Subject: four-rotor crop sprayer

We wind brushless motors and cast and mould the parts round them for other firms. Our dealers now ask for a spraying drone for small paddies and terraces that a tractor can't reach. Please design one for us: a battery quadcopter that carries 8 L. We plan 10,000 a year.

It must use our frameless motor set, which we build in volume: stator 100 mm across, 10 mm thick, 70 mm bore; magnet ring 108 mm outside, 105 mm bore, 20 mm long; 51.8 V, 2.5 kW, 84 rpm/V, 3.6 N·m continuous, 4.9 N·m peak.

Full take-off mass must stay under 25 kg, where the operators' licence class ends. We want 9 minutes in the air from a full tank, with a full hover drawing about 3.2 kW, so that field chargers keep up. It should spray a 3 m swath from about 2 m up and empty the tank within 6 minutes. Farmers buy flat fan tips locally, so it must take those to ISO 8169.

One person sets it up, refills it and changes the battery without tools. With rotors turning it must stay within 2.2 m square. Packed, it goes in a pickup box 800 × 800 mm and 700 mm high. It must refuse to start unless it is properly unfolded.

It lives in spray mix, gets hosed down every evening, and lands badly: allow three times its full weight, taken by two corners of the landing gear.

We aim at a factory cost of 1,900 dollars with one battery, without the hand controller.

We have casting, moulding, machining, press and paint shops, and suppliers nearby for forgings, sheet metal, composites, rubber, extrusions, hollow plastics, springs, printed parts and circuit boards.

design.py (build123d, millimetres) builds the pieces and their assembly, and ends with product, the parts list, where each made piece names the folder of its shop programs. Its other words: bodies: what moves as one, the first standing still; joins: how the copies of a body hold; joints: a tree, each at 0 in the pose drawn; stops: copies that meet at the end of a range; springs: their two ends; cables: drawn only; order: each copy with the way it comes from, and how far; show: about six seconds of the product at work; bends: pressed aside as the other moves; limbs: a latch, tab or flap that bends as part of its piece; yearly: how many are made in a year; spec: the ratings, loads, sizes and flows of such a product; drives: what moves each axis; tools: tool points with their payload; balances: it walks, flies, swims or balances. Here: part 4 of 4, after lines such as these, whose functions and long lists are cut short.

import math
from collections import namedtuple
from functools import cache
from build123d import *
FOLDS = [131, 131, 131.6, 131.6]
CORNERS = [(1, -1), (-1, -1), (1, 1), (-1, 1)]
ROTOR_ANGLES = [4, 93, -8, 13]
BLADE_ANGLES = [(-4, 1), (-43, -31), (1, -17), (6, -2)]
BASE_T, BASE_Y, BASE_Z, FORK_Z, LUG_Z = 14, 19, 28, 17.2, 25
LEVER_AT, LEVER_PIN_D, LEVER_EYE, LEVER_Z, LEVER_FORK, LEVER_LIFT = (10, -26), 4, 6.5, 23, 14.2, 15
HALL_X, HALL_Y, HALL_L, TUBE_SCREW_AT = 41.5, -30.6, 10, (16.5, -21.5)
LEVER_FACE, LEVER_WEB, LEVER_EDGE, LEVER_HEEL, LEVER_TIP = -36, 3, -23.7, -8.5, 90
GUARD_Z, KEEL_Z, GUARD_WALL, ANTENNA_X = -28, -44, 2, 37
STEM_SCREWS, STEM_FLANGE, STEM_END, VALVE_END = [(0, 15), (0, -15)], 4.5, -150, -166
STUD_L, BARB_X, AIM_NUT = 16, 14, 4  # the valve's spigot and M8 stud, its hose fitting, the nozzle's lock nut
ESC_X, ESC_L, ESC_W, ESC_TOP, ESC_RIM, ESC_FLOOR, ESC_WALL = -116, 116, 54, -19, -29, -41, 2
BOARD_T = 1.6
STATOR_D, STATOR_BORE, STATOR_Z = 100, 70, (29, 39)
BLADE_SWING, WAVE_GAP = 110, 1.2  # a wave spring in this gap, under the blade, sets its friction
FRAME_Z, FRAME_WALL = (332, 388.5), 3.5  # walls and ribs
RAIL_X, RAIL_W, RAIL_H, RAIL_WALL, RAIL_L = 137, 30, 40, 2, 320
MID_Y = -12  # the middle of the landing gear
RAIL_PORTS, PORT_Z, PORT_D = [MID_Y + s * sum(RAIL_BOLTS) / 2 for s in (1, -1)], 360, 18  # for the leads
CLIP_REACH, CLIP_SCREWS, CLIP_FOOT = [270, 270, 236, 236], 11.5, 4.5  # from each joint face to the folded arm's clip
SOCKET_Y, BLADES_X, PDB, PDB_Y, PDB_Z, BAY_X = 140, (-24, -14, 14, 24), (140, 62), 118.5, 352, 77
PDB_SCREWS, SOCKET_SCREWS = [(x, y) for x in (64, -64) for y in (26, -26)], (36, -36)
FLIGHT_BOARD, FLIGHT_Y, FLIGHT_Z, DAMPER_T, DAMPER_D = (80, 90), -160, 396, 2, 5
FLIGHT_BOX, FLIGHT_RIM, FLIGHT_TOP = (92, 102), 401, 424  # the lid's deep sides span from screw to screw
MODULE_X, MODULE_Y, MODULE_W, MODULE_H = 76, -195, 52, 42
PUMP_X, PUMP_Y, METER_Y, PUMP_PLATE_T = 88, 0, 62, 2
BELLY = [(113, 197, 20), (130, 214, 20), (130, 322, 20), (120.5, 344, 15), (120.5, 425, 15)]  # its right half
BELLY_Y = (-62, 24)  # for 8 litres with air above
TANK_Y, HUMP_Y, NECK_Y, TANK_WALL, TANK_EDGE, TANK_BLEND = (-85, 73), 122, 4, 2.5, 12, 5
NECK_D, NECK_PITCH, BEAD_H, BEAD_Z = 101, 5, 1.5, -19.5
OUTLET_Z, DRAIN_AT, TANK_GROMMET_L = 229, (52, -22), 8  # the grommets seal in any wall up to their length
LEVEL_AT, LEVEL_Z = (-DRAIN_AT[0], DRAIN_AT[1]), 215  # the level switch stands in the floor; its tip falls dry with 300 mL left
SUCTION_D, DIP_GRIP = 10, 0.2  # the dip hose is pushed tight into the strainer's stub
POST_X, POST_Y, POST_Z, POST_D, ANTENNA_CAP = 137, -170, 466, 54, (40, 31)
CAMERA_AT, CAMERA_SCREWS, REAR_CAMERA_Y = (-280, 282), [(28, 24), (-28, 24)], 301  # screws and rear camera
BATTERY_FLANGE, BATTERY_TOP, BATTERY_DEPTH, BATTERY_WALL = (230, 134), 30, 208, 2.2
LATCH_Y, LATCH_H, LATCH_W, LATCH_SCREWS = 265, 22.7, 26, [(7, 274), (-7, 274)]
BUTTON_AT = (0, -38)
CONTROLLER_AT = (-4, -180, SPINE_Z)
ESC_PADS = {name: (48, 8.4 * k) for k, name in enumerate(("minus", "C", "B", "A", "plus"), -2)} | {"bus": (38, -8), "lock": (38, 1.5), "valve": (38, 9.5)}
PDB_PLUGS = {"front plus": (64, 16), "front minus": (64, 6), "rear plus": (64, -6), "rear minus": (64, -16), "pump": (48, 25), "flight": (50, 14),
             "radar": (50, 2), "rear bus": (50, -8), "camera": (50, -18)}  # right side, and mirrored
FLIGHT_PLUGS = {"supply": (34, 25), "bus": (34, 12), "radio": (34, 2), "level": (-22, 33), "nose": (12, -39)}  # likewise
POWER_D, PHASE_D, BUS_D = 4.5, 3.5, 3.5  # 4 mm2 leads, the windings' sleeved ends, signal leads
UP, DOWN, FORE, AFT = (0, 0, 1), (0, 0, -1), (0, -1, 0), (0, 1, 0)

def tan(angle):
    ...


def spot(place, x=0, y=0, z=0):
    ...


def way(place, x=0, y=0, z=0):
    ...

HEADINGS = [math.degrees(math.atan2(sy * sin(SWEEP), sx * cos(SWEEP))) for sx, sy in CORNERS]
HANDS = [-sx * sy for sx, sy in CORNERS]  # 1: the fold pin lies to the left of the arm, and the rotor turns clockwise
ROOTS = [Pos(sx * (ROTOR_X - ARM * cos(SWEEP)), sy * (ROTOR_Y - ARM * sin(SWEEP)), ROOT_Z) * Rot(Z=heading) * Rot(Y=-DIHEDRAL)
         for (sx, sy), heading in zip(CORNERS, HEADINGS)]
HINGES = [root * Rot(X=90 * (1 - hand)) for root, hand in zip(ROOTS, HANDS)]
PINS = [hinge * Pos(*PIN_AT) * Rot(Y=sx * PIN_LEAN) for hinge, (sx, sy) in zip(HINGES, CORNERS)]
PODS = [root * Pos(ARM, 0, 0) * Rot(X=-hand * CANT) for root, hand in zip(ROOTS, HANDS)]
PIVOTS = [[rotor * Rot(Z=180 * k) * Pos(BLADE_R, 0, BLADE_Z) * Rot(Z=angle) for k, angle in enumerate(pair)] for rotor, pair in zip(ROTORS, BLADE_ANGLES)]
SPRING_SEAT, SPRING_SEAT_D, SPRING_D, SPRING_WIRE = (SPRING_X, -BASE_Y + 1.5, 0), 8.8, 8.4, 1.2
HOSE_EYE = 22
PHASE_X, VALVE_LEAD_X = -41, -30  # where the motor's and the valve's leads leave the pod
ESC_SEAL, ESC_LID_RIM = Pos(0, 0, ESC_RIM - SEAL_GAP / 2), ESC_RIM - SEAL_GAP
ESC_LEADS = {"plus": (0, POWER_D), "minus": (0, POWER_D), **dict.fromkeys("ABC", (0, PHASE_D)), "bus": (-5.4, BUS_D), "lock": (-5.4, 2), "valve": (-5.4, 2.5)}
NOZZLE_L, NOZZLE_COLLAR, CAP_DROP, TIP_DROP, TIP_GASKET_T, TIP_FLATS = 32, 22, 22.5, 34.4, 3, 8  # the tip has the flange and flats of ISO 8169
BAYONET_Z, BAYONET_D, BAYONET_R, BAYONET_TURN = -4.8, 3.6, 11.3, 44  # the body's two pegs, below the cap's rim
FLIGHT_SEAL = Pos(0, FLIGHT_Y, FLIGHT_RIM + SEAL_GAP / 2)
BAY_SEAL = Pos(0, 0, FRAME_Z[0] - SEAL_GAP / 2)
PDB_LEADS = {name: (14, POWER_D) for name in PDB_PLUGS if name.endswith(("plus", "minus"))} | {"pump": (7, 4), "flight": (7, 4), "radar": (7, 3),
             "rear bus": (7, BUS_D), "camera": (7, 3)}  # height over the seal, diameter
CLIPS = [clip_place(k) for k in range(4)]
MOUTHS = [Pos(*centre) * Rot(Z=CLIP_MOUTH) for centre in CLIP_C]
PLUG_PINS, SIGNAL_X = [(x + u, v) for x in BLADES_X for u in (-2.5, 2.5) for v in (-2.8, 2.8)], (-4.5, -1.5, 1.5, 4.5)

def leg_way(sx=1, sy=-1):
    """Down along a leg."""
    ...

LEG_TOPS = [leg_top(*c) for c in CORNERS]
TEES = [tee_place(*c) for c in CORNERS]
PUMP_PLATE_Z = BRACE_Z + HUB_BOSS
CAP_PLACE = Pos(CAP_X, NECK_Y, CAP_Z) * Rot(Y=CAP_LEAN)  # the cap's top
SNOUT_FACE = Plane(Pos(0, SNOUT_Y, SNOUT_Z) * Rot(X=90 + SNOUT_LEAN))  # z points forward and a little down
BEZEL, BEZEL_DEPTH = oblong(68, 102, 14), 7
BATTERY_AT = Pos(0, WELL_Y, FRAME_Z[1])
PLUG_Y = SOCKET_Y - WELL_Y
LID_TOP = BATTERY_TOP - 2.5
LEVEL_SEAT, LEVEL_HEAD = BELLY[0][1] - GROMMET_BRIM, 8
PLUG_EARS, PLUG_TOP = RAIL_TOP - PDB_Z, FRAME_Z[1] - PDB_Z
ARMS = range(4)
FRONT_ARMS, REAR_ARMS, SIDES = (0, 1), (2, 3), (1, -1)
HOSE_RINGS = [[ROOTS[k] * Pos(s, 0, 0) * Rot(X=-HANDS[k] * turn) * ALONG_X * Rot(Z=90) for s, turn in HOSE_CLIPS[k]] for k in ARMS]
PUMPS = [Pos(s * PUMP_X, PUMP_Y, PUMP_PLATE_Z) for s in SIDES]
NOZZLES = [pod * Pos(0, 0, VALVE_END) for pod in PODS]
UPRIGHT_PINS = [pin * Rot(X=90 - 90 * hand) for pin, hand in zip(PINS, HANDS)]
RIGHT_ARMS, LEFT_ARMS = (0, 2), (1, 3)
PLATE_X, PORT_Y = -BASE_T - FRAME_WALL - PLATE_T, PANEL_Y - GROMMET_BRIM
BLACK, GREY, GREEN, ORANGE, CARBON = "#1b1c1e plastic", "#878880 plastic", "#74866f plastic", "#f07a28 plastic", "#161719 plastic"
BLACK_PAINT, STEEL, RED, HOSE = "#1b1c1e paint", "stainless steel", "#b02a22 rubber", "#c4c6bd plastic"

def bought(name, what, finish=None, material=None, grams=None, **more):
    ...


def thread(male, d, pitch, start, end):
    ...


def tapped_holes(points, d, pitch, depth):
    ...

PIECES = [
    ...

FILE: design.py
    *[bought(name, what, BLACK_PAINT, "aluminium", 150, threads=tapped_holes([(0, 16), (0, -16)], 3, 0.5, 7)) for name, what in (
        ("Radio module", "potted control and video link, two video inputs, two antennas, 12 V 5 W"),
        ("RTK module", "potted RTK receiver with heading from two antennas, 12 V 5 W"))],
    bought("Satellite antenna", "helical GNSS antenna 30 x 24", "white plastic", "PC", 18),
    bought("Cells", "lithium polymer cell stack 14S 51.8 V 9.5 Ah 25 C with protection board (soft-start switch, gauge, CAN), 250 A fuse and thermistor",
           "aluminium", "lithium polymer", 3170),
    bought("Battery button", "sealed push button 12 with charge lamps, 5 V", BLACK, "PC", 5),
    bought("Battery socket", "blade connector 250 A, 4 blades and 4 signal pins, socket with recessed sprung contacts", BLACK, "PA6", 45),
    bought("Battery plug", "blade connector 250 A, 4 blades and 4 signal pins, sealed plug", BLACK, "PA6", 65,
           threads=[thread(False, 3, 0.5, (x, 0, PLUG_EARS), (x, 0, PLUG_EARS - 7.5)) for x in SOCKET_SCREWS]),
    bought("Arm fuse", "fuse 10 x 38, 60 A, 80 V DC or more, with four solder pins", "white plastic", "FR4", 10),
    bought("Hand controller", "hand controller with 5.5 inch screen and clip-on battery", "#222326 plastic", "PC", 800, prop=True),
    # Stainless; the machine screws that have no lock nut carry a thread-locking patch
    *[bought(name, size, STEEL) for size, names in {
        "ISO4762 M3x8": ["Module screw"], "ISO4762 M4x8": ["Meter screw"], "ISO4762 M4x12": ["Motor screw", "Pump screw"], "ISO4762 M4x16": ["Clamp screw"],
        "ISO4762 M4x35": ["Leg bolt", "Hub screw"], "ISO4762 M5x16": ["End bolt"], "ISO4762 M5x18": ["Hinge screw"], "ISO4762 M5x65": ["Rail bolt"],
        "ISO7380 M4x8": ["Tube screw"], "ISO7380 M4x10": ["Holder screw"], "ISO7380 M5x10": ["End screw"], "ISO7045 M3x10": ["Cross screw"],
        "ISO10642 M6x25": ["Blade bolt"], "ISO10642 M3x10": ["Socket screw"],
        "ISO10511 M4": ["Leg nut"], "ISO7040 M5": ["Rail nut"], "ISO7040 M6": ["Antenna nut"], "CLINCH M4": ["Plate nut"], "CLINCH M5": ["End nut"],
        "TAPPING 2.9x6.5": ["Board screw"],
        "TAPPING 2.9x9.5": ["Shoulder screw", "Camera screw", "Controller screw", "Latch screw", "Distribution screw", "Flight lid screw"],
        "TAPPING 2.9x13": ["Flight screw", "Stem screw", "Clip screw", "Bay screw"], "TAPPING 2.9x16": ["Tee screw"],
        "TAPPING 3.5x9.5": ["Guard screw"], "TAPPING 3.5x13": ["Radar screw", "Handle screw"], "TAPPING 3.5x16": ["Cover screw", "Shell screw"]}.items() for name in names],
]


def of(k, name, each=1):
    """The copies of a piece on arm or corner k."""
    return [f"{name}-{k * each + i + 1}" for i in range(each)]


def one(k, name):
    if name in ("Hinge base", "Knuckle"):
        return f"{'Left' if k in LEFT_ARMS else 'Right'} {name.lower()}-{k // 2 + 1}"
    if name == "Stow clip":
        return f"{'Upper' if k in FRONT_ARMS else 'Lower'} stow clip-{k % 2 + 1}"
    return f"{name}-{k + 1}"


def every(name, count):
    return of(0, name, count)


def blades(k):
    return of(k // 2, "Blade CW" if HANDS[k] > 0 else "Blade CCW", 2)


def leg_socket(k):
    return one(k // 2, "Leg socket A" if HANDS[k] > 0 else "Leg socket B")


NAMES = ["front right", "front left", "rear right", "rear left"]
ARM_PIECES = {"Bush": 2, "Striker": 1, "Hall switch": 1, "Hinge buffer": 1, "Knuckle grommet": 1, "Arm tube": 1, "Tube screw": 1, "Hose clip": 2,
              "Motor mount": 1, "Phase grommet": 1, "Controller housing": 1, "Clamp screw": 4, "Gap pad": 1, "Controller board": 1, "Board screw": 2,
              "Controller seal": 1, "Controller lid": 1, "Lamp lens": 1, "Controller screw": 4, "Pod guard": 1, "Guard screw": 3, "Nozzle stem": 1,
              "Stem screw": 2, "Valve": 1, "Cross screw": 1, "Aim nut": 1, "Valve seal": 1, "Nozzle body": 1, "Tip gasket": 1, "Spray tip": 1,
              "Nozzle cap": 1, "Motor base": 1, "Motor screw": 4, "Stator": 1, "Bearing outer": 2, "Outer spacer": 1}
ROTOR_PIECES = {"Bearing inner": 2, "Inner spacer": 1, "Motor shaft": 1, "End washer": 1, "End screw": 1, "Motor bell": 1, "Magnet ring": 1, "Blade holder": 1,
                "Holder screw": 4, "Blade sleeve": 2, "Friction washer": 4, "Wave spring": 2,
                "Blade clamp": 1, "Blade bolt": 2}
bodies = {"frame": ["Front member-1"],
          "battery": ["Battery case-1", "Cells-1", "Battery socket-1", "Battery lid-1", "Battery button-1", "Battery handle-1", *every("Handle screw", 2)],
          "cap": ["Filler cap-1", "Cap gasket-1", "Breather-1"],
          "hand controller": ["Hand controller-1"], "right pump": ["Pump rotor-1"], "left pump": ["Pump rotor-2"]}
joints = [
    {"name": "controller off", "type": "slide", "on": "frame", "moves": "hand controller", "at": CONTROLLER_AT, "axis": UP, "range": [0, 400], "loose": True},
    # Seated, the battery is held by its latch; the hand holds it only once it is lifted
    {"name": "battery out", "type": "slide", "on": "frame", "moves": "battery", "at": BATTERY_AT.position, "axis": UP, "range": [0, 230], "comes_out": True,
     "after": {"battery latch": 9}, "holds_by": "hand"},
    {"name": "cap off", "type": "screw", "on": "frame", "moves": "cap", "at": CAP_PLACE.position, "axis": way(CAP_PLACE, z=1), "pitch": NECK_PITCH,
     "range": [0, 1260], "comes_out": True,
     "holds_by": ["Cap gasket-1", "Tank-1"]},
    *[{"name": f"{side} pump", "type": "hinge", "on": "frame", "moves": f"{side} pump", "at": spot(place, z=-40), "axis": UP}
      for side, place in zip(("right", "left"), PUMPS)],
]
# Welds are ultrasonic, the drain cock's is spun. Grommets, breather, strainer and level switch are pushed through until a lip or barb springs out behind: "press"
joins = [["Battery plug-1", "Distribution board-1", "solder"], ["Snout-1", "Nose cover-1", "weld"], ["Bezel-1", "Snout-1", "weld"],
         ["Front radar-1", "Bezel-1", "glue"],
         ["Strainer-1", "Outlet grommet-1", "press"], ["Level switch-1", "Level grommet-1", "press"], ["Outlet grommet-1", "Tank-1", "press"],
         ["Level grommet-1", "Tank-1", "press"],
         ["Breather-1", "Filler cap-1", "press"], ["Cells-1", "Battery case-1", "glue"], ["Battery socket-1", "Battery case-1", "glue"],
         ["Battery lid-1", "Battery case-1", "weld"], ["Battery button-1", "Battery lid-1", "glue"], ["Drain cock-1", "Tank-1", "weld"],
         ["Bay seal-1", "Rear member-1", "glue"], ["Flight seal-1", "Front member-1", "glue"], ["Vent membrane-1", "Flight lid-1", "glue"]]
joins += [[nut, "Pump plate-1", "press"] for nut in every("Plate nut", 8)]
joins += [[fuse, "Distribution board-1", "solder"] for fuse in every("Arm fuse", 4)]
RAILS, MODULES = ["Right rail-1", "Left rail-1"], ["Radio module-1", "RTK module-1"]
joins += [[copy, member, "glue"] for i, member in enumerate(("Front member-1", "Rear member-1")) for copy in of(i, "Tank pad", 2)]
for i in (0, 1):
    joins += [[one(i, "Heat sink"), MODULES[i], "glue"], [one(i, "Satellite antenna"), "Nose cover-1", "glue"],
              [one(i, "Antenna cap"), "Nose cover-1", "weld"], *[[copy, RAILS[i], "press"] for copy in (one(i, "End nut"), *of(i, "Rail grommet", 2))]]
stops = [{"joint": "battery out", "at": 0, "between": ["Battery case-1", "Rear member-1"]},
         {"joint": "cap off", "at": 0, "between": ["Cap gasket-1", "Tank-1"]}]
drives = [{"joint": f"{side} pump", "by": [one(i, "Pump body"), one(i, "Pump rotor")], "rated": 0.1, "peak": 0.2, "speed": 1800 * 6}
          for i, side in enumerate(("right", "left"))]
springs = []


def stowed(k):
    """Rotor and blades as they lie for folding: the bolts square to the arm, both blades back along it."""
    (a, b), name = BLADE_ANGLES[k], NAMES[k]
    turn = (HEADINGS[k] + 90 + HANDS[k] * STOW_TURN[k] - ROTOR_ANGLES[k] + 180) % 360 - 180
    return {f"{name} rotor": turn, f"{name} blade 1": 93 - a, f"{name} blade 2": -93 - b}


STOW_TURN = [4, 4, 113, 113]  # the rear blades point outward until the front arms have passed over them
for k, name in enumerate(NAMES):
    hinge, pod = HINGES[k], PODS[k]
    bodies[f"{name} arm"] = [one(k, "Knuckle")] + [copy for piece, each in ARM_PIECES.items() for copy in of(k, piece, each)] + [one(k, piece)
            for piece in ("Rod antenna", "Antenna nut") if k in FRONT_ARMS]
    bodies[f"{name} rotor"] = [copy for piece, each in ROTOR_PIECES.items() for copy in of(k, piece, each)]
    bodies[f"{name} lever"] = [one(k, "Lever"), one(k, "Lock magnet")]
    first = {f"{name} latch": LEVER_LIFT, **stowed(k)}
    if k in FRONT_ARMS:
        first |= {f"{NAMES[k + 2]} latch": LEVER_LIFT, **stowed(k + 2), f"{NAMES[k + 2]} fold": FOLDS[k + 2]}
    joints += [
        {"name": f"{name} latch", "type": "hinge", "on": "frame", "moves": f"{name} lever", "at": spot(hinge, *LEVER_AT), "axis": way(hinge, z=-1),
         "range": [0, LEVER_LIFT]},
        # Open, the lever holds the arm; folded, the stow clip's bumpers do
        {"name": f"{name} fold", "type": "hinge", "on": "frame", "moves": f"{name} arm", "at": PINS[k].position, "axis": way(PINS[k], z=1),
         "range": [0, FOLDS[k]], "after": first,
         "holds_by": [one(k, "Lever"), one(k, "Striker")]},
        {"name": f"{name} rotor", "type": "hinge", "on": f"{name} arm", "moves": f"{name} rotor", "at": spot(pod, z=STATOR_Z[0]), "axis": way(pod, z=1)},
    ]
    stops += [{"joint": f"{name} latch", "at": 0, "between": [one(k, "Lever"), one(k, "Striker")]},
              {"joint": f"{name} latch", "at": LEVER_LIFT, "between": [one(k, "Lever"), one(k, "Hinge base")]},
              {"joint": f"{name} fold", "at": 0, "between": [one(k, "Knuckle"), one(k, "Hinge base")]},
              {"joint": f"{name} fold", "at": FOLDS[k], "between": [one(k, "Arm tube"), one(k, "Stow clip")]}]
    for i, (blade, angle) in enumerate(zip(blades(k), BLADE_ANGLES[k])):
        bodies[f"{name} blade {i + 1}"] = [blade]
        joints.append({"name": f"{name} blade {i + 1}", "type": "hinge", "on": f"{name} rotor", "moves": f"{name} blade {i + 1}", "at": PIVOTS[k][i].position,
                       "axis": way(pod, z=1),
                       "range": [-BLADE_SWING - angle, BLADE_SWING - angle], "holds_by": [of(2 * k + i, "Friction washer", 2)[1], blade]})
        stops += [{"joint": f"{name} blade {i + 1}", "at": s * BLADE_SWING - angle, "between": [blade, one(k, "Blade holder")]} for s in SIDES]
    springs.append({"copy": one(k, "Latch spring"), "from": ["frame", spot(hinge, *SPRING_SEAT)],
                    "to": [f"{name} lever", spot(hinge, SPRING_SEAT[0], LEVER_FACE + LEVER_WEB)]})
    drives.append({"joint": f"{name} rotor", "by": [one(k, "Stator"), one(k, "Magnet ring")], "rated": 3.6, "peak": 4.9, "speed": 4900 * 6})
    joins += [[one(k, a), one(k, b), how] for a, b, how in (
        ("Arm grommet", "Backing plate", "press"), ("Phase grommet", "Motor mount", "press"), ("Hall switch", "Knuckle", "glue"),
        ("Base grommet", "Hinge base", "glue"), ("Knuckle grommet", "Knuckle", "glue"), ("Hinge buffer", "Knuckle", "glue"), ("Leg spigot", "Leg", "glue"),
        ("Controller seal", "Controller housing", "glue"), ("Nozzle cap", "Nozzle body", "snap"), ("Stop pin", "Hinge base", "press"),
        ("Striker", "Knuckle", "press"), ("Lock magnet", "Lever", "glue"), ("Arm tube", "Knuckle", "glue"), ("Arm tube", "Motor mount", "clamp"),
        ("Arm tube", "Controller housing", "clamp"), ("Gap pad", "Controller housing", "glue"), ("Lamp lens", "Controller lid", "weld"),
        ("Stator", "Motor base", "glue"),
        ("Magnet ring", "Motor bell", "glue"), ("Motor shaft", "Motor bell", "press"), ("Leg", "Tee cap", "clamp"), ("Leg", "Tee body", "clamp"),
        ("Brace", "Tee cap", "clamp"), ("Brace", "Tee body", "clamp"))]
    joins += [[copy, one(k, on), "press"] for piece, on in (("Bush", "Knuckle"), ("Hose clip", "Arm tube"), ("Bearing inner", "Motor shaft"))
              for copy in of(k, piece, 2)]
    joins += [[copy, one(k, "Motor base"), "glue"] for copy in of(k, "Bearing outer", 2)]
    joins += [[one(k % 2, "Skid"), one(k, half), "clamp"] for half in ("Tee cap", "Tee body")] + [[one(k, "Brace"), half, "clamp"]
            for half in every("Hub half", 2)]
    joins += [[one(k, piece), one(k % 2, "Skid"), "glue"] for piece in ("Foot", "Leg spigot")]
    joins += [[one(k, "Leg"), leg_socket(k), "glue"], *[[copy, one(k, "Stow clip"), "glue"] for copy in of(k, "Bumper", 2)]]


def put(copies, coming=None, travel=40):
    step = {"put": [copies] if isinstance(copies, str) else list(copies)}
    return step if coming is None else {**step, "from": list(coming), "travel": travel}


def group(name, *steps):
    return {"group": name, "steps": list(steps)}


def arm_steps(k):
    """Motor, controller and guard are built aside, then the arm from its knuckle outward; the controller's lid goes on after its leads."""
    name, hinge, pod = NAMES[k], HINGES[k], PODS[k]
    up, down, out = way(pod, z=1), way(pod, z=-1), way(pod, 1)
    lower, upper = zip(of(k, "Bearing outer", 2), of(k, "Bearing inner", 2))
    antenna = [put(one(k, "Rod antenna"), down), put(one(k, "Antenna nut"), up)] if k in FRONT_ARMS else []
    return [
        group(f"{name} bell", put(one(k, "Motor bell")), put(one(k, "Motor shaft"), up), put(one(k, "Magnet ring"), down)),
        group(f"{name} motor", put(one(k, "Motor base")), put(upper, down), put(one(k, "Outer spacer"), down), put(one(k, "Inner spacer"), down),
              put(lower, down), put(one(k, "Stator"), up), put(f"@{name} bell", up),
              put(one(k, "End washer"), down), put(one(k, "End screw"), down), put(one(k, "Blade holder"), up), put(of(k, "Holder screw", 4), up)),
        group(f"{name} controller", put(one(k, "Controller housing")), put(one(k, "Gap pad"), down), put(one(k, "Controller board"), down),
              put(of(k, "Board screw", 2), down), put(one(k, "Controller seal"), down)),
        group(f"{name} lid", put(one(k, "Controller lid")), put(one(k, "Lamp lens"), down)),
        group(f"{name} lever", put(one(k, "Lever")), put(one(k, "Lock magnet"), way(hinge, y=1))),
        group(f"{name} cap", put(one(k, "Nozzle cap")), put(one(k, "Spray tip"), up), put(one(k, "Tip gasket"), up)),
        group(f"{name} mount", put(one(k, "Motor mount")), put(one(k, "Phase grommet"), down, 20)),
        group(f"{name} guard", put(one(k, "Pod guard")), *antenna, put(one(k, "Nozzle stem"), down), put(of(k, "Stem screw", 2), down)),
        group(f"{name} arm", put(one(k, "Knuckle")), *[put(bush, way(PINS[k], z=s)) for bush, s in zip(of(k, "Bush", 2), SIDES)],
              put(one(k, "Striker"), way(hinge, z=1)), put(one(k, "Hinge buffer"), -out), put(one(k, "Knuckle grommet"), -out),
              put(one(k, "Arm tube"), out, 60), put([one(k, "Tube screw"), one(k, "Hall switch")], way(hinge, y=-1)),
              *[put(clip, out, 300) for clip in of(k, "Hose clip", 2)], put(f"@{name} mount", up),
              put(f"@{name} controller", down),
              put(of(k, "Clamp screw", 4), up), put(f"@{name} motor", up), put(of(k, "Motor screw", 4), down),
              put(f"@{name} lid", down), put(of(k, "Controller screw", 4), down), put(f"@{name} guard", down, 70), put(of(k, "Guard screw", 3), down, 60),
              put(one(k, "Valve"), down), put(one(k, "Cross screw"), way(pod, y=HANDS[k])),
              *[put(one(k, piece), down) for piece in ("Aim nut", "Valve seal", "Nozzle body")],
              put(f"@{name} cap", down) | {"turn": {"at": list(NOZZLES[k].position), "axis": list(up), "angle": BAYONET_TURN}}),
        put(f"@{name} arm", way(PINS[k], 1), 60), put(one(k, "Fold pin"), way(UPRIGHT_PINS[k], z=1), 60), put(one(k, "Fold clip"), way(PINS[k], -1), 8),
        put(one(k, "Latch spring"), way(hinge, y=-1)), put(f"@{name} lever", way(hinge, y=-1)), put(one(k, "Lever pin"), way(ROOTS[k], z=1), 60),
        put(one(k, "Lever clip"), way(hinge, -1), 8), put(one(k, "Stop pin"), way(ROOTS[k], z=1), 60),
    ]


def blade_steps(k):
    up, washers = way(PODS[k], z=1), of(k, "Friction washer", 4)
    return [put(copies, up) for copies in (of(k, "Blade sleeve", 2), of(k, "Wave spring", 2), washers[::2], blades(k), washers[1::2], one(k, "Blade clamp"),
                                           of(k, "Blade bolt", 2))]


def clip_steps(k):
    bumpers = [put(copy, way(CLIPS[k] * MOUTHS[k], y=-s), 5) for copy, s in zip(of(k, "Bumper", 2), SIDES)]
    return [put(one(k, "Stow clip"), way(CLIPS[k], 1)), put(of(k, "Clip screw", 2), way(CLIPS[k], 1)), *bumpers]


def corner_steps(k):
    out = way(HINGES[k], 1)
    return [put(one(k, "Backing plate"), DOWN, 70), put(of(k, "Hinge limiter", 4), out), put(one(k, "Hinge base"), out), put(of(k, "Hinge screw", 4), out),
            put(one(k, "Base grommet"), out), put(one(k, "Arm grommet"), -out, 12)]


def leg_steps(k):
    up = -leg_way(*CORNERS[k])
    return [put(one(k, "Leg spigot"), up, 60), put(one(k, "Leg"), up, 60), put(leg_socket(k), up, 50), put(one(k, "Leg bolt"), way(LEG_TOPS[k], y=1)),
            put(one(k, "Leg nut"), way(LEG_TOPS[k], y=-1))]


def side_steps(i):
    """A skid is bonded to its two legs in a jig."""
    feet = {"put": [one(i, "Foot"), one(i + 2, "Foot")], "along": one(i, "Skid")}
    return [group(f"side {i + 1}", put(one(i, "Skid")), feet, *leg_steps(i), *leg_steps(i + 2)), put(f"@side {i + 1}", DOWN, 30)]


def tee_steps(k):
    over = way(TEES[k], z=1)
    return [put(one(k, "Tee body"), -over, 25), put(one(k, "Tee cap"), over, 25), put(of(k, "Tee screw", 3), over, 25)]


order = [
    put("Tank-1"), put("Outlet grommet-1", FORE), put("Strainer-1", FORE), put("Level grommet-1", DOWN), put("Level switch-1", DOWN), put("Drain cock-1", DOWN),
    *[group(f"rail {i + 1}", put(RAILS[i]), {"put": [one(i, "End nut")], "path": [[0, 0, -3], [0, 30, 0]]}) for i in (0, 1)],
    put("@rail 1", (1, 0, 0), 50), put("@rail 2", (-1, 0, 0), 50),
    group("snout", put("Snout-1"), put("Bezel-1", SNOUT_FACE.z_dir), put("Front radar-1", -SNOUT_FACE.z_dir)),
    group("cover", put("Nose cover-1"), put(every("Satellite antenna", 2), UP), put(every("Antenna cap", 2), UP), put("@snout", FORE, 50)),
    group("flight", put("Flight board-1"), put(every("Damper", 4), UP, 10)),
    group("front", put("Front member-1"), put(of(0, "Tank pad", 2), AFT), *corner_steps(0), *corner_steps(1), put("@flight", UP),
          put(every("Flight screw", 4), UP), put("Flight seal-1", UP), put(MODULES, UP),
          put(every("Module screw", 4), DOWN), put(every("Heat sink", 2), UP)),
    group("distribution", put("Distribution board-1"), put(every("Arm fuse", 4), DOWN), put("Battery plug-1", UP), put("Plug gasket-1", UP)),
    group("rear", put("Rear member-1"), put(of(1, "Tank pad", 2), FORE), *corner_steps(2), *corner_steps(3), put("@distribution", DOWN, 90),
          put(every("Socket screw", 2), UP), put(every("Distribution screw", 4), DOWN, 60), put("Bay seal-1", DOWN),
          put("Camera-2", DOWN), put(of(1, "Camera screw", 2), DOWN)),
    {"put": ["@front"], "path": [[0, 0, 2], [0, -120, 0]]}, {"put": ["@rear"], "path": [[0, 0, 2], [0, 120, 0]]},
    put(every("Crush sleeve", 8), UP, 50), put(every("Deck limiter", 2), UP, 10), *[put(of(i, "Rail grommet", 2), (-s, 0, 0), 8) for i, s in enumerate(SIDES)],
    *side_steps(0), *side_steps(1),
    put(every("Rail washer", 10), UP, 10), put(every("Rail bolt", 8), UP, 75), put(every("End bolt", 2), UP), put(every("Rail nut", 8), DOWN, 15),
    *[step for k in ARMS for step in clip_steps(k)],
    put(every("Shoulder cover", 2), UP), put(every("Shoulder screw", 4), UP),
    group("cross", put("Pump plate-1"), put(every("Plate nut", 8), UP), put("Hub half-1", DOWN), put(every("Brace", 4), DOWN), put("Hub half-2", DOWN),
          put(every("Hub screw", 4), DOWN, 60), put("Flow meter-1", DOWN), put(every("Meter screw", 2), UP)),
    put("@cross", DOWN, 150), *[step for k in ARMS for step in tee_steps(k)],
    put(["Pump body-1", "Pump rotor-1"], DOWN, 20), put(["Pump body-2", "Pump rotor-2"], DOWN, 20), put(every("Pump screw", 4), DOWN),
    put("Round radar-1", DOWN), put(every("Radar screw", 2), DOWN),
    *[step for k in ARMS for step in arm_steps(k)],
    # The boxes are closed once all leads are on
    put("Board cover-1", DOWN), put(every("Bay screw", 6), DOWN),
    group("flight lid", put("Flight lid-1"), put("Vent membrane-1", UP)), put("@flight lid", UP), put(every("Flight lid screw", 4), UP),
    put("@cover", UP, 130), put(every("Cover screw", 4), DOWN, 60),
    group("shell", put("Nose shell-1"), put("Camera-1", FORE), put(of(0, "Camera screw", 2), UP)), put("@shell", FORE, 150),
    put(every("Shell screw", 2), DOWN, 70),
    *[step for k in ARMS for step in blade_steps(k)],
    group("cap", put("Filler cap-1"), put("Cap gasket-1", way(CAP_PLACE, z=-1)), put("Breather-1", way(CAP_PLACE, z=-1), 15)),
    put("@cap", way(CAP_PLACE, z=1), 20) | {"lead": NECK_PITCH, "at": CAP_PLACE.position},
    group("battery", put("Battery case-1"), put("Cells-1", UP, 220), put("Battery socket-1", UP), put("Battery lid-1", UP), put("Battery button-1", UP),
          put("Battery handle-1", UP), put(every("Handle screw", 2), UP)), put("@battery", UP, 230),
    put("Battery latch-1", AFT), put(every("Latch screw", 2), UP),
    put("Hand controller-1", UP, 100),
]


def lead(d, finish, corners, arm=None, beyond=()):
    """A cable through corners, which it rounds to a little over three diameters; those beyond lie on an arm."""
    points = [("frame", Vector(c)) for c in corners] + [(f"{NAMES[arm]} arm", Vector(c)) for c in beyond]
    ways = [(b[1] - a[1]).normalized() for a, b in zip(points, points[1:])]
    through = []
    for (body, corner), a, b in zip(points, ways[:1] + ways, ways + ways[-1:]):
        back = 3.2 * d * tan(a.get_angle(b) / 2)
        through += [[body, corner - a * back, a], [body, corner + b * back, b]] if back > 0.2 else [[body, corner, b]]
    return {"d": d, "finish": finish, "through": through}


def side(s, *corners):
    return [(s * x, y, z) for x, y, z in corners]


def from_pdb(name, x):
    """From a terminal or socket of the distribution board, out through the bay's seal as far as x."""
    (px, py), (rise, d) = PDB_PLUGS[name], PDB_LEADS[name]
    y, z = PDB_Y - py, BAY_SEAL.position.Z + rise
    return [(px, y, z), (x, y, z)] if d == POWER_D else [(px, y, PDB_Z - BOARD_T - 6), (px + 14, y, z), (x, y, z)]


def from_flight(name, x):
    px, py = FLIGHT_PLUGS[name]
    return [(px, FLIGHT_Y + py, FLIGHT_SEAL.position.Z), (x, FLIGHT_Y + py, FLIGHT_SEAL.position.Z)]


def to_esc(name, x):
    """From x in the pod, through the controller's seal to a terminal or socket."""
    (px, py), (drop, _) = ESC_PADS[name], ESC_LEADS[name]
    z = ESC_SEAL.position.Z + drop
    return [(x, -py, z), (ESC_X + px + 8, -py, z), (ESC_X + px, -py, z - drop)] if drop else [(x, -py, z), (ESC_X + px, -py, z)]


RAIL_WAY = RAIL_X + 8.5  # the leads pass the crush sleeves on their outer side
OVER_LID = FLIGHT_TOP + 3  # two antennas' leads cross the flight box


def into_rail(dy, dz):
    """Through the rear port, then forward, clear of the stow clip's screws."""
    y, z = RAIL_PORTS[0] + dy, PORT_Z + dz
    return [(110, y, z), (RAIL_WAY, y, z), (RAIL_WAY, 72, z), (RAIL_X - 2, 40, z), (RAIL_X - 2, -70, z), (RAIL_WAY, -98, z)]


def out_of_rail(dy, dz):
    return [(x, RAIL_PORTS[1] + dy, PORT_Z + dz) for x in (RAIL_WAY, 106)]


def arm_leads(k):
    (sx, sy), root, pod, front = CORNERS[k], ROOTS[k], PODS[k], k in FRONT_ARMS
    in_pod = lambda *corners: [spot(pod, *c) for c in corners]

    def through_hinge(y, z, start=-48):
        """In the tube the leads lie in three loose turns, which give the 55 mm that folding takes."""
        out = 9.5 / math.hypot(y, z)
        coil = [spot(root * Rot(X=60 * i), 126 + 8 * i, y * out, z * out) for i in range(19)]
        return [spot(root, start, y, z), spot(root, -BASE_T + 2, y, z)], [spot(root, 90, y, z), *coil, spot(root, 310, y, z)]

    leads = []
    for s, pole, colour in ((1, "minus", "black rubber"), (-1, "plus", RED)):
        inside, outside = through_hinge(0, s * 2.5, -55 if front else -48)
        run = [*from_pdb(f"front {pole}", 88), *into_rail(-2, s * 2.4)] if front else [*from_pdb(f"rear {pole}", 104 - 2 * s), (106, 168, 354 + s * 2.5)]
        leads.append(lead(POWER_D, colour, side(sx, *run) + inside, k, outside + in_pod((-70, s * 7, 2), (-33, s * 8, 2), *to_esc(pole, -33))))
    inside, outside = through_hinge(4.2, 0)
    run = [*from_flight("bus", 62), (78, -124, 404), (80, -126, 360), (110, -140, 358), (110, -169, 358)] if front else [*from_pdb("rear bus", 111),
            (111, 170, 348)]
    leads.append(lead(BUS_D, "black rubber", side(sx, *run) + inside, k, outside + in_pod((-70, 3, -7), (-38, 3, -7), *to_esc("bus", -38))))
    leads.append(lead(2.5, "black rubber", [], k, in_pod(*to_esc("valve", -50)[::-1], (VALVE_LEAD_X, 0, -34), (VALVE_LEAD_X, 0, -58), (-11, 0, -85),
                                                         (-11, 0, -118), (-27, 0, -132), (-25, 0, STEM_END + 4))))
    for phase in "ABC":
        corner, end = to_esc(phase, PHASE_X)
        y = corner[1] * 0.7
        leads.append(lead(PHASE_D, "black rubber", [], k, in_pod((PHASE_X, y, STATOR_Z[0] - 3), (PHASE_X, y, 0), corner, end)))
    switch = [spot(HINGES[k], x, y) for x, y in ((HALL_X, HALL_Y + HALL_L), (HALL_X, -7), (70, -7), (100, -12), (330, -12))]
    leads.append(lead(2, "black rubber", [], k, switch + in_pod((-70, -3, -9), (-42, -3, -9), *to_esc("lock", -42))))
    if front:
        inside, outside = through_hinge(-4.2, 0)
        x = MODULE_X + 3 + 7 * sx
        run = [(x, MODULE_Y + MODULE_W / 2, 424), (x, -150, OVER_LID), *side(sx, (85, -128, OVER_LID), (85, -128, 365), (107, -134, 363), (108, -168, 362))]
        leads.append(lead(2, "black rubber", run + inside, k, outside + in_pod((-70, 0, 8), (-10, 0, 4), (ANTENNA_X, 0, 0), (ANTENNA_X, 0, GUARD_Z + 11))))
    latch_side = -HANDS[k]
    barb_x, turn_y = (PUMP_X, BELLY_Y[0] - 10) if front else (PUMP_X + 9, BELLY_Y[1] + 52)
    pump = [(barb_x, PUMP_Y + sy * 34, PUMP_PLATE_Z - 14), (barb_x, turn_y, PUMP_PLATE_Z - 14), (116, turn_y, 318), (176, turn_y + sy * 14, 322)]
    eyes = [spot(ring, 0, -HOSE_EYE, z) for ring in HOSE_RINGS[k] for z in (-16, 16)]
    eyes.insert(2, spot(root, CLIP_REACH[k], latch_side * 22, -4))  # it lies in the stow clip's mouth
    eyes = eyes if front else [spot(root, 58, 0, -29), *eyes]
    down = in_pod((-112, latch_side * 32, -7), (-72, latch_side * 39, -9), (-32, latch_side * 58, -24), (6, latch_side * 24, -60), (BARB_X + 1, 0, -96),
                  (BARB_X, 0, STEM_END + 14))
    under_pin = spot(UPRIGHT_PINS[k], z=-LUG_Z - 16)  # the hose crosses the fold on its axis, and keeps its length
    return leads + [lead(8, HOSE, [*side(sx, *pump), under_pin], k, eyes + down)]


def body_leads(s):
    nose, back = (FLIGHT_PLUGS["nose"][0], FLIGHT_Y + FLIGHT_PLUGS["nose"][1], FLIGHT_SEAL.position.Z), MODULE_Y + MODULE_W / 2
    sensor = [(20, 110, 150), (4, METER_Y + 14, 150)] if s < 0 else [(30, 96, 128), (24, MID_Y + 34, 128)]
    to_rtk = [(110, -158, 420), (74, -158, 420), (54, -158, OVER_LID), (-60, -156, OVER_LID), (-60, back, 426)] if s > 0 else [(-MODULE_X - MODULE_W / 2, -185, 418)]
    return [
        lead(4, "black rubber", side(s, *from_pdb("pump", 94), (104, 92, 300), (112, 70, 140), (PUMP_X + 4, PUMP_Y + 18, 136))),
        lead(3, "black rubber", side(s, *from_pdb("radar", 92), (92, 112, 300), (60, 100, 215), *sensor)),
        lead(4, "black rubber", side(s, *from_pdb("flight", 88), *into_rail(2.5, -3), *out_of_rail(0, -3), (71, -131, 358), *from_flight("supply", 70)[::-1])),
        lead(3, "black rubber", side(s, *from_flight("radio", 64), (66, back, 406))),
        lead(2, "black rubber", [*side(s, (POST_X, POST_Y, POST_Z), (POST_X, POST_Y, 418)), *to_rtk]),
        lead(3, "black rubber", [nose, (nose[0], -270, nose[2]), spot(SNOUT_FACE.location, 8, 0, -BEZEL_DEPTH - 11)] if s > 0 else side(s, nose,
                (nose[0], -233, nose[2]), (8, -233, 303), (6, CAMERA_AT[0] + 32, 303))),
        lead(8, HOSE, side(s, (24, METER_Y, PUMP_PLATE_Z - 32), (PUMP_X - 9, METER_Y + 4, PUMP_PLATE_Z - 32), (PUMP_X - 9, PUMP_Y + 34, PUMP_PLATE_Z - 14))),
    ]


def battery_lead(d, finish, *corners):
    cable = lead(d, finish, [spot(BATTERY_AT, *corner) for corner in corners])
    return {**cable, "through": [["battery", *rest] for _, *rest in cable["through"]]}


def to_cells(x):
    return (x, PLUG_Y + 7.5, 12), (x, -38, 12), (x, -38, CELLS_TOP)


def to_rear_camera(dx, z):
    """Under the frame's webs, beside the battery."""
    return [(101 + dx, 148, 327), (101 + dx, 270 + dx, 327), (48, 275, z), (20, 275, z)]


CELLS_TOP = BATTERY_WALL - BATTERY_DEPTH + 190

# Rails
#   51.8 V, 62 A in hover and 193 A at the motors' peak: cells, 250 A fuse, the pack's soft-start switch, blade connector, distribution board,
#     a 60 A fuse for each arm, screw terminals and 4 mm2 silicone leads to each controller board (48 A, where its shunts limit it; the pack opens on a short)
#   12 V, 5 A twice: the distribution board's fused 75 V converters; each feeds a pump, and they share flight board, radars, cameras and meter
#   12 V 1 A and 3.3 V on each controller board: gate drivers, valve, status lamp, Hall switch. 3.3 V on the flight board
# Drivers and inputs
#   rotor motors: the controller board under each arm, three phase leads; no encoder or mechanical brake, position from back-EMF. Each has its own
#     throttle line from the flight board, in the bus lead (front) or by the rail's lead and the distribution board (rear)
#   valves: a MOSFET on the same board, valve lead. Pumps: their own drivers, supply and bus in the pump lead
#   motor bus (CAN, 250 kbit/s, right rail): controllers and the pack's gauge. Payload bus (left rail): pumps, meter, radars, the cameras' lamps.
#     Each ends in 120 ohms on the flight board and on the distribution board
#   arm locks: each Hall switch reads the magnet in its lever, and goes to that arm's controller board. Level switch: flight board
#   both rod antennas and both cameras: coax to the radio module. Both satellite antennas: coax to the RTK module
#   stop: at the loss of a rotor the other three controllers brake their motors; a stick command over the radio link opens all bridges; the pack's button, or lifting it off its pilot pin, cuts the supply
# The pale 8 and 10 mm ones are the spray hoses, and the leads' plugs and ring lugs are not drawn
cables = [
    *[cable for k in ARMS for cable in arm_leads(k)], *[cable for s in SIDES for cable in body_leads(s)],
    *[battery_lead(6, RED if x > 0 else "black rubber", *to_cells(x)) for x in BLADES_X], battery_lead(3, "black rubber", *to_cells(SIGNAL_X[0])),
    battery_lead(2, "black rubber", (*BUTTON_AT, LID_TOP - 11.5), (*BUTTON_AT, CELLS_TOP)),
    lead(3, "black rubber", [*from_pdb("camera", 92), *to_rear_camera(0, 318)]),
    lead(2, "black rubber", [*to_rear_camera(3, 312)[::-1], (100, 112, 330), *into_rail(3, 3), *out_of_rail(0, 3), (82, -120, 368), (82, -120, 416),
                             (82, MODULE_Y + MODULE_W / 2, 416)]),
    lead(2, "black rubber", [(6, CAMERA_AT[0] + 32, 308), (8, -236, 308), (20, -236, 410), (MODULE_X, -236, 410), (MODULE_X, MODULE_Y - MODULE_W / 2, 410)]),
    lead(3, "black rubber", [(*LEVEL_AT, LEVEL_SEAT - LEVEL_HEAD), (*LEVEL_AT, 177), *[(LEVEL_AT[0], y, z) for y, z in ((-60, 177), (-92, 215), (-92, 295))],
                             (-70, -116, 325), *from_flight("level", -70)[::-1]]),
    lead(SUCTION_D, HOSE, [(0, PORT_Y, OUTLET_Z), (0, PORT_Y + 26, OUTLET_Z), (0, NECK_Y, BELLY[0][1] + 8)]),
    lead(SUCTION_D, HOSE, [(0, PORT_Y - 15, OUTLET_Z - 62), (0, PORT_Y - 15, 100), (-56, -60, 84), (-56, 30, 84), (0, METER_Y, 84), (0, METER_Y, PUMP_PLATE_Z - 52)]),
]

SPIN = 2160
spun = {f"{name} rotor": -hand * SPIN for name, hand in zip(NAMES, HANDS)}
packed = {joint: value + spun.get(joint, 0) for k in ARMS for joint, value in stowed(k).items()}
show = [
    {"move": {"controller off": 400}, "seconds": 0.5},
    {"move": {f"{name} blade {i + 1}": -angle for name, pair in zip(NAMES, BLADE_ANGLES) for i, angle in enumerate(pair)} | {f"{name} rotor": -hand * 180
            for name, hand in zip(NAMES, HANDS)}, "seconds": 0.6},
    {"move": spun | {"right pump": 1080, "left pump": 1080}, "seconds": 2.4, "steady": True},
    {"move": packed | {f"{name} latch": LEVER_LIFT for name in NAMES}, "seconds": 0.8},
    {"move": {f"{NAMES[k]} fold": FOLDS[k] for k in (2, 3)}, "seconds": 1},
    {"move": {f"{NAMES[k]} fold": FOLDS[k] for k in FRONT_ARMS}, "seconds": 1},
    {"move": {f"{NAMES[k]} rotor": packed[f"{NAMES[k]} rotor"] - HANDS[k] * (STOW_TURN[k] - 12) for k in (2, 3)} | {f"{name} latch": 0 for name in NAMES},
     "seconds": 0.6},
]

product = {
    "name": "Four-rotor crop sprayer, 8 L",
    "yearly": 10000,
    "pieces": {name: piece for entry in PIECES for name, piece in entry.items()},
    "bodies": bodies, "joins": joins, "joints": joints, "stops": stops, "springs": springs, "drives": drives, "cables": cables, "order": order, "show": show,
    "bends": [[copy, one(k, "Arm tube")] for k in ARMS for copy in of(k, "Bumper", 2)] + [[one(k, "Hinge buffer"), one(k, "Hinge base")] for k in ARMS],
    "limbs": [{"name": "battery latch", "of": "Battery latch-1", "box": [[-LATCH_W, -4, 5], [LATCH_W, 9, 40]], "at": [0, LATCH_Y + 1, FRAME_Z[1] + 5],
               "axis": [-1, 0, 0], "range": [0, 9]}],
    "tools": [{"on": "Tank-1", "at": [0, -12, 350], "payload_kg": 8}],
    "balances": True,
    # 12.28 kg airframe, 3.75 kg battery and 0.85 kg empty tank
    "spec": {"grams": 16880, "volts": 51.8, "watts": 3200, "run_hours": 0.15,
             "loads": [{"in": "Tank-1", "bar": 0.06}, {"on": "Motor base-1", "newtons": 125, "way": UP}],  # the vented tank's head of water at 2 g; one rotor's greatest thrust
             "flows": [{"of": "water", "bar": 0.06, "in": [40, 0, 260], "out": [0, PORT_Y - 15, OUTLET_Z - 60], "bore": 5},
                       *[{"of": "water", "bar": 3, "in": spot(pod, BARB_X, 0, STEM_END + 12), "out": spot(pod, z=VALVE_END - TIP_DROP - 3), "bore": 3}
                         for pod in PODS]]},
}
